Subject: Coaxial signal feedthrough for our KF40 ports

Hello,

We build small vacuum chambers for laboratories and need a BNC coaxial feedthrough on a KF40 flange. It carries one slow instrument signal through the chamber wall, with the cable's screen grounded to the chamber. Matched impedance isn't needed. We expect to buy 1,000 a year.

The flange must fit ISO 2861 KF40 ports, rings and clamps: 55 mm outside, a centring recess 41.2 mm across and 2.5 mm deep, a 3 mm rim and a 15° back. Outside, it takes any BNC plug to IEC 61169-8, whose centre pin is 1.32 to 1.37 mm. Inside, our push-on connector needs 8 mm of straight 2.4 mm pin. Nothing may reach more than 15 mm into the chamber or 40 mm outwards from the sealing face. Our clamps stand up to 15 mm behind that face, and the plug must turn freely beyond them.

The signal is up to 400 V DC and 2.5 A, applied in air or once the chamber is pumped down. Resistance from end to end should be under 20 milliohms at room temperature. The chamber reaches 1×10⁻⁷ mbar, and we accept a helium leak of 1×10⁻⁹ mbar·l/s at most. It runs down to −80 °C and is baked at 270 °C with the plug off. Nothing that the vacuum sees may contain zinc, cadmium or lead.

People pull on cables: allow 150 N along the axis and 80 N across it at the jack. The inside connector is pushed on with up to 40 N, and the plug's pin with up to 10 N.

This is a premium product, since a leak costs us far more than the part. It will be made by a small precision turning shop. Its lathe has no face-grooving tool, and there is no budget for press tools.

Regards,
Purchasing, vacuum chambers

The designer's answer:

**What the brief really asks**

The KF40 face, the BNC jack and the 2.4 mm pin are fixed. What remains is to hold a live conductor inside a grounded tube, leak-tight from −80 to 270 °C. The bake rules out PTFE, which is good to about 260 °C. The ban on zinc rules out a brass jack body. Three loads matter: the cable's pull on the shell, the connector's 40 N push on the pin, and the shrinkage of unlike materials after joining. I design the seal for −100 to 300 °C, to have margin.

**Design decisions**

1. **Ground the shell and insulate only the pin.** Flange and shell are both 304L stainless steel and are welded together, so the screen's current needs no extra path. One ceramic tube separates the pin from them.

2. **Make flange and shell separately.** In one piece they would need 55 mm bar, 33.5 mm long, which is about 630 g. A 5 mm flange blank and a 14 mm shell blank weigh about 135 g together. The small shell also goes through the furnace without the flange, so the sealing land stays as turned.

3. **Keep stainless steel off the ceramic.** The simplest seal would braze the alumina straight into the shell. Between about 800 °C and room temperature, steel shrinks some 10 millionths per kelvin more than alumina. On a 6.2 mm ceramic that is 0.05 mm, squeezed on by a thick wall, and it risks a crack. Instead, a Kovar sleeve joins them. It is 0.55 mm thick round the ceramic and 0.35 mm at its foot in the shell. Between its ledge and the shell's seat, 3 mm of free tube flexes.

4. **Close the pin's end with a cap that grips from outside.** A pin brazed into the ceramic's bore would shrink away from it and pull on the joint. A thin Kovar cap shrinks on to the outside and leaves the ceramic in compression. Its skirt is 0.35 mm thick, and its 0.5 mm floor stands 0.9 mm clear of the ceramic. The pin is Kovar too, so their weld sees no difference in expansion.

5. **Give the voltage distance.** A well 11.1 mm across and 18.5 mm deep surrounds the seal and leaves 2.05 mm between the 7 mm cap and the shell. Between the cap's and sleeve's braze fillets there is about 9 mm of ceramic surface: 8.2 mm along the axis plus the sides of a rib. On the air side the path is about 8 mm: 0.6 over the nose's end, 6.7 along it and 0.55 up its step. Where pin and shell lie closest, 1.15 mm of solid alumina parts them. The well's long wall also keeps the flange weld's heat from the brazes.

6. **Let lengths follow from seal and jack.** Well 18.5, sleeve seat 1.5, pilot 3.5, web 1.6 and jack 8.4 add up to 33.5 mm. The barrel starts 22.5 mm from the sealing face, beyond the clamp. In the chamber, the pin stands 11.2 mm proud of that face. Between its collar and its round tip, 9 mm is straight.

7. **Grip the plug with hard steel.** Beryllium copper would lose its spring in repeated bakes. The socket is 17-4PH, gold-plated, with four fingers 0.35 mm thick and slits 6.5 mm long. Its 1.1 mm throat gives an estimated 1.5 to 1.9 N a finger. At the root, 1.9 N × 5.3 mm over about 0.017 mm³ is about 600 MPa, against a yield near 1,000. The furnace would spoil this temper, so the conductor goes in afterwards.

8. **Let a lip take the cable's pull.** The shell's 13.25 mm lip sits in a 0.6 mm deep counterbore, flush with the sealing face. Pulling outwards presses it into the flange: 150 N over 11 mm² is 13 MPa. The seam is welded on the vacuum side only. A second weld would trap gas between the two.

**Making, at 1,000 a year**

- **Flange:** turned in two chuckings, with land, rim, bore and lip seat in one. The groove is milled, so it is 4.5 mm wide to let a cutter in.
- **Shell:** turned from both ends with a collar, which a 2 mm end mill cuts down to the two studs. Flats round the studs give the cutter a floor.
- **Sleeve and cap:** turned from Kovar bar and nickel-plated, as drawing would need press tools.
- **Insulator:** alumina, pressed, turned green and fired. Fired sizes stray by about 1%, so seats and braze lands are ground and the 2.7 mm bore is left loose. Two bands are metallised and plated.
- **Centre pin:** ends turned on 3.2 mm rod, then plunge-ground to 2.4 mm on both sides of the collar.
- **Socket contact:** turned, drilled, slit last and tumbled. It is hardened and plated after welding to the pin.
- **Bought:** three Ag68Cu27Pd5 braze rings of 0.5 mm wire, two of them split.

**Assembly**

1. Spring one split ring on to the insulator from its nose, as it can't pass the rib.
2. Stand the shell mouth down. Stack sleeve, foot ring, insulator, cap ring and cap. Each rests on a seat by its own weight, and the cap's ring lies on the rib.
3. Braze in one vacuum run at about 840 °C, cool slowly, plug the cap's hole and leak-test.
4. Weld the socket on the pin's spigot, age the pair and gold-plate the socket.
5. Slide this conductor in from the vacuum side until its collar seats. Centre it with a gauge plug, because the socket's 1.6 mm lead-in leaves only 0.11 mm a side round the largest pin. Laser-weld the collar to the cap.
6. Pass the insert through the flange until the lip seats, and weld all round.
7. Wash, helium-test, check continuity, insulation and plug fit, then cap and bag.

**Check against the brief**

| Target | Verdict |
|---|---|
| KF40 face | Met: 55 outside, recess 41.2 × 2.5, rim 3, back 15° |
| BNC jack | Met on size: barrel 9.62 to 9.65 outside the studs' flats, studs 2.0 across and 11.02 over both, stop shoulder 8.4 deep. Grip to be tested |
| 8 mm of straight 2.4 pin | Met: 9 mm |
| 15 mm inwards, 40 mm outwards | Met: 11.2 and 33.5 |
| Plug clear of a 15 mm clamp | Met: barrel starts at 22.5 |
| 400 V in air or pumped down | Distances as in decision 5; to be tested |
| 2.5 A, under 20 mΩ | Met by calculation: pin 3.4, socket about 3.5 and contact about 1 make 8 mΩ, or 0.05 W |
| 1×10⁻⁷ mbar, 1×10⁻⁹ mbar·l/s | To be tested on every piece |
| −80 to 270 °C | To be tested by cycling, as Kovar's standard checks its structure only down to −78.5 °C |
| No zinc, cadmium or lead | Met: stainless steel, Kovar, nickel, alumina and silver-copper-palladium |
| 150 N along | Lip met at 13 MPa, against annealed 304L's yield of about 170; studs to be tested |
| 80 N across | Met in the well's wall: 80 × 29.3 / 81 mm³ is 29 MPa, against the same 170. The flange weld is to be tested, with the 150 N pull added |
| 40 N on the pin | Met along the axis: 12 MPa under the collar, and 40 / (π × 3.2) × 0.55 × 6 / 0.5², about 50 MPa, where the cap's floor bends at the collar's edge, against annealed Kovar's yield of about 270 |
| 10 N from the plug's pin | Weld to be tested; the largest pin needs about 7 N |
| Premium cost level | Not costed |
| Made by a turning shop | Met for turning: the metal parts need no face-grooving or press tools. The shop must still say whether it can mill, slit and grind. Ceramic work, hardening, plating, vacuum brazing and laser welding need suppliers, still to be found |

**Weak spots I accept**

- The flats leave only 0.49 mm of barrel wall round the studs.
- Pin and cap bear an estimated 25 N across the tip, so the pin needs a guard until it is fitted. That guard isn't in the model yet.
- At the cold end, the ceramic's tension at the fillets' toes is estimated at around 200 MPa, against a strength of 330. This is the first thing to test.
- At a few millibar, air can break down at about 330 V, so the signal stays off during pump-down.
- An elastomer O-ring is good for about −20 to 150 °C. Beyond that, the joint needs a metal KF seal. The buyer must still say whether the ports' rings and clamps suit one.

design.py (build123d, millimetres) builds the pieces and their assembly, and ends with product, the parts list, where each made piece names the folder of its shop programs. Its other words: bodies: what moves as one, the first standing still; joins: how the copies of a body hold; order: each copy with the way it comes from, and how far; stands: false if it is held, hung or bolted down; mounted: what a wall, door or bench holds; part_of: the larger machine; yearly: how many are made in a year; spec: the ratings, loads, sizes and flows of such a product.

FILE: design.py
"""Grounded-shield BNC vacuum feedthrough on a KF40 flange. Each piece's z runs from the vacuum toward the air."""
from math import radians, tan

from build123d import *

EDGE, CHAMFER, CORNER_R = 0.15, 0.25, 0.3
FIT_PLAY = 0.05  # where metal slips into metal, to be welded or brazed

# Flange: ISO 2861, KF40
FLANGE_D, FLANGE_T = 55, 5
RIM_T, RIM_R, BACK_ANGLE = 3, 0.6, 15
GROOVE_D, PLATEAU_D, GROOVE_DEPTH = 41.2, 32.2, 2.5
FLANGE_BORE, SEAM_D = 12.7, 13.3
BACK_D = FLANGE_D - 2 * (FLANGE_T - RIM_T) / tan(radians(BACK_ANGLE))

# Shell
SHELL_L, BODY_L, BODY_R = 33.5, 22.5, 0.4
WELL_D, WELL_DEPTH = 11.1, 18.5
LIP_T = 0.6  # the lip seats in the flange, flush, and takes the cable's pull
WEB_BORE, PILOT_D = 6.8, 5.2
BODY_D, LIP_D = FLANGE_BORE - FIT_PLAY, SEAM_D - FIT_PLAY

# Jack: IEC 61169-8, BNC; depths count from the mouth
BARREL_D, JACK_BORE, MOUTH_D, MOUTH_L = 9.65, 8.13, 8.4, 1
REFERENCE_DEPTH = 8.4  # the shoulder that stops the plug
STUD_D, STUD_SPAN, STUD_DEPTH = 2, 11.02, 4.23  # span and depth in the middle of the standard's limits
SPOT_D, SPOT_SPAN = 6.2, 9.1
BAND_D, BAND_DEPTH, BAND_W = 9.62, 1.4, 4.5  # the milled band between the studs
NOSE_D, NOSE_DEPTH, FLOOR_DEPTH = 3.9, 3.3, 10
SOCKET_DEPTH = 3.4

# Ceramic-to-metal seal
BRAZE_PLAY, BRAZE_LAP, BRAZE_FILLET = 0.1, 2.5, 0.4  # the play includes the metallising
CERAMIC_D, CERAMIC_BORE = 6.2, 2.7  # the bore, as fired, clears the pin and the spread fingers
STEM_D, STEM_R = 5, 0.2
RIB_D, RIB_W = 7.4, 1.5  # the cap's braze ring lies on this rib until it melts
CAP_D, CAP_PROUD, BOSS_D, BOSS_H = 7, 0.4, 6.2, 0.9
CAP_FLOOR, CAP_ROOM_D = 0.5, 5.4
SLEEVE_D, SLEEVE_L = 7.4, 7.5
LEDGE_D, LEDGE_T, RELIEF_D, FOOT_LAP = 5.5, 0.5, 6.7, 1.5
SEAT_D = CERAMIC_D + BRAZE_PLAY
FOOT_SEAT_D = SLEEVE_D + FIT_PLAY
CAP_LEDGE = BOSS_H + CAP_FLOOR
CAP_L = CAP_LEDGE + BRAZE_LAP

# Conductor
PIN_D, PIN_PROUD = 2.4, 11.2
COLLAR_D, COLLAR_H = 3.2, 0.55
SOCKET_D, SOCKET_L, SOCKET_BORE, SPIGOT_L = 2.2, 10, 1.5, 2.5
THROAT_D, THROAT_L = 1.1, 1.2  # a plug's pin of 1.32 to 1.37 bears 1.5 to 1.9 N a finger
LEAD_IN_D, LEAD_IN_ANGLE = 1.6, 30
SLIT_W, SLIT_L = 0.4, 6.5
CAP_HOLE, SPIGOT_D = PIN_D + FIT_PLAY, SOCKET_BORE - FIT_PLAY

# Places along the axis, from the sealing face
FOOT_Z = WELL_DEPTH + FOOT_LAP
SLEEVE_Z = FOOT_Z - SLEEVE_L
CERAMIC_Z = CAP_LEDGE - CAP_PROUD
STUD_Z = SHELL_L - STUD_DEPTH
SOCKET_Z = SHELL_L - SOCKET_DEPTH - SOCKET_L
STUD_TURN = 14

# Lengths from the vacuum end of insulator and pin
RIB_START = BRAZE_LAP + BRAZE_FILLET + STEM_R
RIB_END = RIB_START + RIB_W
CERAMIC_BODY_L = SLEEVE_Z + BRAZE_LAP - CERAMIC_Z
STEM_END = SHELL_L - FLOOR_DEPTH - CERAMIC_Z
CERAMIC_L = SHELL_L - NOSE_DEPTH - CERAMIC_Z
COLLAR_END = PIN_PROUD - CAP_PROUD
PIN_L = PIN_PROUD + SOCKET_Z

UP = (Align.CENTER, Align.CENTER, Align.MIN)


def half_section(*points):
    """Outline of a round piece, from (diameter, z) points."""
    return Polygon(*[(d / 2, z) for d, z in points], align=None)


def corners(sketch, *points):
    """Corners of a half section at (diameter, z) points."""
    return [sketch.vertices().sort_by_distance((d / 2, z, 0))[0] for d, z in points]


def make_flange():
    with BuildPart() as flange:
        with BuildSketch(Plane.XZ) as section:
            half_section((SEAM_D, 0), (PLATEAU_D, 0), (PLATEAU_D, GROOVE_DEPTH), (GROOVE_D, GROOVE_DEPTH),
                         (GROOVE_D, 0), (FLANGE_D, 0), (FLANGE_D, RIM_T), (BACK_D, FLANGE_T),
                         (FLANGE_BORE, FLANGE_T), (FLANGE_BORE, LIP_T), (SEAM_D, LIP_T))
            fillet(corners(section, (FLANGE_D, RIM_T)), RIM_R)
            chamfer(corners(section, (PLATEAU_D, 0), (GROOVE_D, 0), (FLANGE_D, 0), (FLANGE_BORE, FLANGE_T)), EDGE)
        revolve(axis=Axis.Z)
    return flange.part


def make_shell():
    reference_z, floor_z, band_z = SHELL_L - REFERENCE_DEPTH, SHELL_L - FLOOR_DEPTH, SHELL_L - BAND_DEPTH
    with BuildPart() as shell:
        with BuildSketch(Plane.XZ) as section:
            half_section((WELL_D, 0), (LIP_D, 0), (LIP_D, LIP_T), (BODY_D, LIP_T), (BODY_D, BODY_L), (BARREL_D, BODY_L),
                         (BARREL_D, band_z - BAND_W), (BAND_D, band_z - BAND_W), (BAND_D, band_z), (BARREL_D, band_z),
                         (BARREL_D, SHELL_L), (MOUTH_D, SHELL_L), (JACK_BORE, SHELL_L - MOUTH_L),
                         (JACK_BORE, reference_z), (WEB_BORE, reference_z), (WEB_BORE, floor_z), (PILOT_D, floor_z),
                         (PILOT_D, FOOT_Z), (FOOT_SEAT_D, FOOT_Z), (FOOT_SEAT_D, WELL_DEPTH), (WELL_D, WELL_DEPTH))
            fillet(corners(section, (BODY_D, BODY_L)), BODY_R)
            chamfer(corners(section, (BARREL_D, SHELL_L)), CHAMFER)
            chamfer(corners(section, (WELL_D, 0)), EDGE)
        revolve(axis=Axis.Z)
        # Two bayonet studs, each on a spot face
        sides = [Plane((0, way * SPOT_SPAN / 2, STUD_Z), z_dir=(0, way, 0)) for way in (1, -1)]
        stud_h = (STUD_SPAN - SPOT_SPAN) / 2
        with Locations(*sides):
            Cylinder(SPOT_D / 2, stud_h, align=UP, mode=Mode.SUBTRACT)
            Cylinder(STUD_D / 2, stud_h, align=UP)
        tops = shell.faces().filter_by(Axis.Y).sort_by(Axis.Y)
        chamfer(tops[0].edges() + tops[-1].edges(), EDGE)
    return shell.part


def make_insulator():
    """Its shoulder sits in the sleeve, its stem in the shell's pilot; its nose is the jack's dielectric."""
    with BuildPart() as insulator:
        with BuildSketch(Plane.XZ) as section:
            half_section((CERAMIC_BORE, 0), (CERAMIC_D, 0), (CERAMIC_D, RIB_START), (RIB_D, RIB_START),
                         (RIB_D, RIB_END), (CERAMIC_D, RIB_END), (CERAMIC_D, CERAMIC_BODY_L), (STEM_D, CERAMIC_BODY_L),
                         (STEM_D, STEM_END), (NOSE_D, STEM_END), (NOSE_D, CERAMIC_L), (CERAMIC_BORE, CERAMIC_L))
            fillet(corners(section, (CERAMIC_D, RIB_START), (CERAMIC_D, RIB_END), (STEM_D, CERAMIC_BODY_L),
                           (NOSE_D, STEM_END)), STEM_R)
            chamfer(corners(section, (CERAMIC_D, 0), (RIB_D, RIB_START), (RIB_D, RIB_END), (CERAMIC_D, CERAMIC_BODY_L),
                            (STEM_D, STEM_END), (NOSE_D, CERAMIC_L)), EDGE)
        revolve(axis=Axis.Z)
    return insulator.part


def make_seal_sleeve():
    """The shell shrinks on to its thin foot; the free length from there to the ledge flexes."""
    with BuildPart() as sleeve:
        with BuildSketch(Plane.XZ) as section:
            half_section((SEAT_D, 0), (SLEEVE_D, 0), (SLEEVE_D, SLEEVE_L), (RELIEF_D, SLEEVE_L),
                         (RELIEF_D, BRAZE_LAP + LEDGE_T), (LEDGE_D, BRAZE_LAP + LEDGE_T),
                         (LEDGE_D, BRAZE_LAP), (SEAT_D, BRAZE_LAP))
            chamfer(corners(section, (SLEEVE_D, SLEEVE_L)), EDGE)
        revolve(axis=Axis.Z)
    return sleeve.part


def make_pin_cap():
    """A thin cup: only its skirt is brazed, and its floor stands clear of the ceramic."""
    with BuildPart() as cap:
        with BuildSketch(Plane.XZ) as section:
            half_section((CAP_HOLE, 0), (BOSS_D, 0), (BOSS_D, BOSS_H), (CAP_D, BOSS_H), (CAP_D, CAP_L), (SEAT_D, CAP_L),
                         (SEAT_D, CAP_LEDGE), (CAP_ROOM_D, CAP_LEDGE), (CAP_ROOM_D, CAP_FLOOR), (CAP_HOLE, CAP_FLOOR))
            fillet(corners(section, (BOSS_D, 0), (CAP_D, BOSS_H)), CORNER_R)
        revolve(axis=Axis.Z)
    return cap.part


def make_centre_pin():
    """The round end takes a 2.4 push-on connector. The collar seats on the cap and melts down to the weld's fillet."""
    with BuildPart() as pin:
        with BuildSketch(Plane.XZ) as section:
            half_section((0, 0), (PIN_D, 0), (PIN_D, COLLAR_END - COLLAR_H), (COLLAR_D, COLLAR_END - EDGE),
                         (COLLAR_D, COLLAR_END), (PIN_D, COLLAR_END), (PIN_D, PIN_L), (SPIGOT_D, PIN_L),
                         (SPIGOT_D, PIN_L + SPIGOT_L), (0, PIN_L + SPIGOT_L))
            chamfer(corners(section, (SPIGOT_D, PIN_L + SPIGOT_L)), EDGE)
        revolve(axis=Axis.Z)
        fillet(pin.edges().sort_by(Axis.Z)[0], PIN_D / 2)
    return pin.part


def make_socket_contact():
    """Four spring fingers that grip the centre pin of a BNC plug."""
    lead_in_l = (LEAD_IN_D - THROAT_D) / 2 / tan(radians(LEAD_IN_ANGLE))
    with BuildPart() as socket:
        with BuildSketch(Plane.XZ):
            half_section((SOCKET_BORE, 0), (SOCKET_D, 0), (SOCKET_D, SOCKET_L), (LEAD_IN_D, SOCKET_L),
                         (THROAT_D, SOCKET_L - lead_in_l), (THROAT_D, SOCKET_L - THROAT_L), (SOCKET_BORE, SOCKET_L - THROAT_L))
        revolve(axis=Axis.Z)
        with BuildSketch(Plane.XY.offset(SOCKET_L)):
            for turn in (0, 90):
                Rectangle(2 * SOCKET_D, SLIT_W, rotation=turn)
        extrude(amount=-SLIT_L, mode=Mode.SUBTRACT)
    return socket.part


def make_braze_ring(wall_d):
    """A silver-copper preform, drawn as the fillet that it leaves against a round wall."""
    with BuildPart() as ring:
        with BuildSketch(Plane.XZ):
            half_section((wall_d, 0), (wall_d, -BRAZE_FILLET), (wall_d + 2 * BRAZE_FILLET, 0))
        revolve(axis=Axis.Z)
    return ring.part


def at(z, flip=0):
    """A place on the product's axis, which lies along x."""
    return Pos(z, 0, FLANGE_D / 2) * Rot(STUD_TURN, 0, 0) * Rot(0, 90 + flip, 0)


if __name__ == "__main__":
    ceramic_ring = make_braze_ring(CERAMIC_D)
    assembly = Compound(children=[
        at(0) * make_flange(),  # Flange-1
        at(0) * make_shell(),  # Shell-1
        at(SLEEVE_Z) * make_seal_sleeve(),  # Seal sleeve-1
        at(CERAMIC_Z) * make_insulator(),  # Insulator-1
        at(-CAP_PROUD) * make_pin_cap(),  # Pin cap-1
        at(-PIN_PROUD) * make_centre_pin(),  # Centre pin-1
        at(SOCKET_Z) * make_socket_contact(),  # Socket contact-1
        at(SLEEVE_Z) * ceramic_ring,  # Ceramic braze-1
        at(CERAMIC_Z + BRAZE_LAP, 180) * ceramic_ring,  # Cap braze-1
        at(WELL_DEPTH) * make_braze_ring(SLEEVE_D),  # Foot braze-1
    ])

VACUUM_SIDE, AIR_SIDE = [-1, 0, 0], [1, 0, 0]
FILLER = {"material": "fine silver", "finish": "silver"}
product = {
    "name": "BNC coaxial vacuum feedthrough, KF40",
    "yearly": 1000,
    "pieces": {
        "Flange": {"folder": "flange", "material": "stainless steel 304L", "finish": "stainless steel"},
        "Shell": {"folder": "shell", "material": "stainless steel 304L", "finish": "stainless steel"},
        "Seal sleeve": {"folder": "seal_sleeve", "material": "nickel alloy Kovar", "finish": "nickel"},
        "Insulator": {"folder": "insulator", "material": "ceramic Al2O3", "finish": "white ceramic"},  # two bands are metallised
        "Pin cap": {"folder": "pin_cap", "material": "nickel alloy Kovar", "finish": "nickel"},
        "Centre pin": {"folder": "centre_pin", "material": "nickel alloy Kovar", "finish": "nickel"},
        "Socket contact": {"folder": "socket_contact", "material": "stainless steel 17-4PH", "finish": "gold"},
        # Each preform is drawn as the fillet that is left once it has melted and filled its joint
        "Ceramic braze": {"bought": f"braze preform Ag68Cu27Pd5, split, wire 0.5, bore {CERAMIC_D}", **FILLER},
        "Foot braze": {"bought": f"braze preform Ag68Cu27Pd5, wire 0.5, bore {SLEEVE_D}", **FILLER},
        # This one lies on the insulator's rib, under the cap's skirt
        "Cap braze": {"bought": f"braze preform Ag68Cu27Pd5, split, wire 0.5, bore {CERAMIC_D}", **FILLER},
    },
    "bodies": {"feedthrough": ["Flange-1"]},
    "joins": [
        # One run of the vacuum furnace; each fillet wets both pieces of its joint but is listed with one
        ["Seal sleeve-1", "Shell-1", "braze"], ["Foot braze-1", "Shell-1", "braze"],
        ["Insulator-1", "Seal sleeve-1", "braze"], ["Ceramic braze-1", "Seal sleeve-1", "braze"],
        ["Pin cap-1", "Insulator-1", "braze"], ["Cap braze-1", "Pin cap-1", "braze"],
        # Pulsed laser welds, all round: the contact on the bench, then pin and shell from the vacuum side only
        ["Socket contact-1", "Centre pin-1", "weld"], ["Centre pin-1", "Pin cap-1", "weld"], ["Shell-1", "Flange-1", "weld"],
    ],
    "order": [
        # This ring doesn't pass the rib: it springs on from the nose, and comes to lie on the sleeve's end
        {"group": "core", "steps": [{"put": ["Insulator-1"]}, {"put": ["Ceramic braze-1"], "from": AIR_SIDE, "travel": 20}]},
        # Stacked mouth down, each piece on the seat of the one before
        {"group": "insert", "steps": [
            {"put": ["Shell-1"]},
            *[{"put": [copy], "from": VACUUM_SIDE, "travel": 45}
              for copy in ("Seal sleeve-1", "Foot braze-1", "@core", "Cap braze-1", "Pin cap-1")]]},
        # The conductor stays out of the furnace, so that its fingers keep their temper
        {"group": "conductor", "steps": [{"put": ["Centre pin-1"]},
                                         {"put": ["Socket contact-1"], "from": AIR_SIDE, "travel": 5}]},
        {"put": ["@insert"]},
        {"put": ["@conductor"], "from": VACUUM_SIDE, "travel": 35},
        {"put": ["Flange-1"], "from": AIR_SIDE, "travel": 35},
    ],
    "stands": False,
    "mounted": ["Flange-1"],
    "part_of": "vacuum chamber",
    "spec": {
        "size": [PIN_PROUD + SHELL_L, FLANGE_D, FLANGE_D], "grams": 83,
        "mates": [["Flange-1", "KF40 flange", [0, 0, FLANGE_D / 2], VACUUM_SIDE],
                  ["Shell-1", "BNC jack", [SHELL_L, 0, FLANGE_D / 2], AIR_SIDE],
                  ["Centre pin-1", "push-on pin 2.4", [-PIN_PROUD, 0, FLANGE_D / 2], VACUUM_SIDE]],
        "vacuum": ["Flange-1", "Shell-1", "Seal sleeve-1", "Insulator-1", "Pin cap-1", "Centre pin-1",
                   "Cap braze-1", "Ceramic braze-1", "Foot braze-1"],
        # The volts are a DC signal on the pin, not mains. The temperatures are the feedthrough's own: the user's plug
        # comes off above 165 C, and outside -20 to 150 C the flange takes a metal KF seal in place of an elastomer ring
        "mbar": 1e-8, "bake_c": 300, "range_c": [-100, 300], "volts": 500, "amps": 3,
        # A hand's pull along the cable and across it; the push of the plug's pin and of the connector in the chamber
        "loads": [{"on": "Shell-1", "newtons": 200, "way": AIR_SIDE, "at": [STUD_Z, 0, FLANGE_D / 2]},
                  {"on": "Shell-1", "newtons": 100, "way": [0, 0, -1], "at": [STUD_Z, 0, FLANGE_D / 2]},
                  {"on": "Socket contact-1", "newtons": 15, "way": VACUUM_SIDE},
                  {"on": "Centre pin-1", "newtons": 50, "way": AIR_SIDE, "at": [-PIN_PROUD, 0, FLANGE_D / 2]}],
    },
}
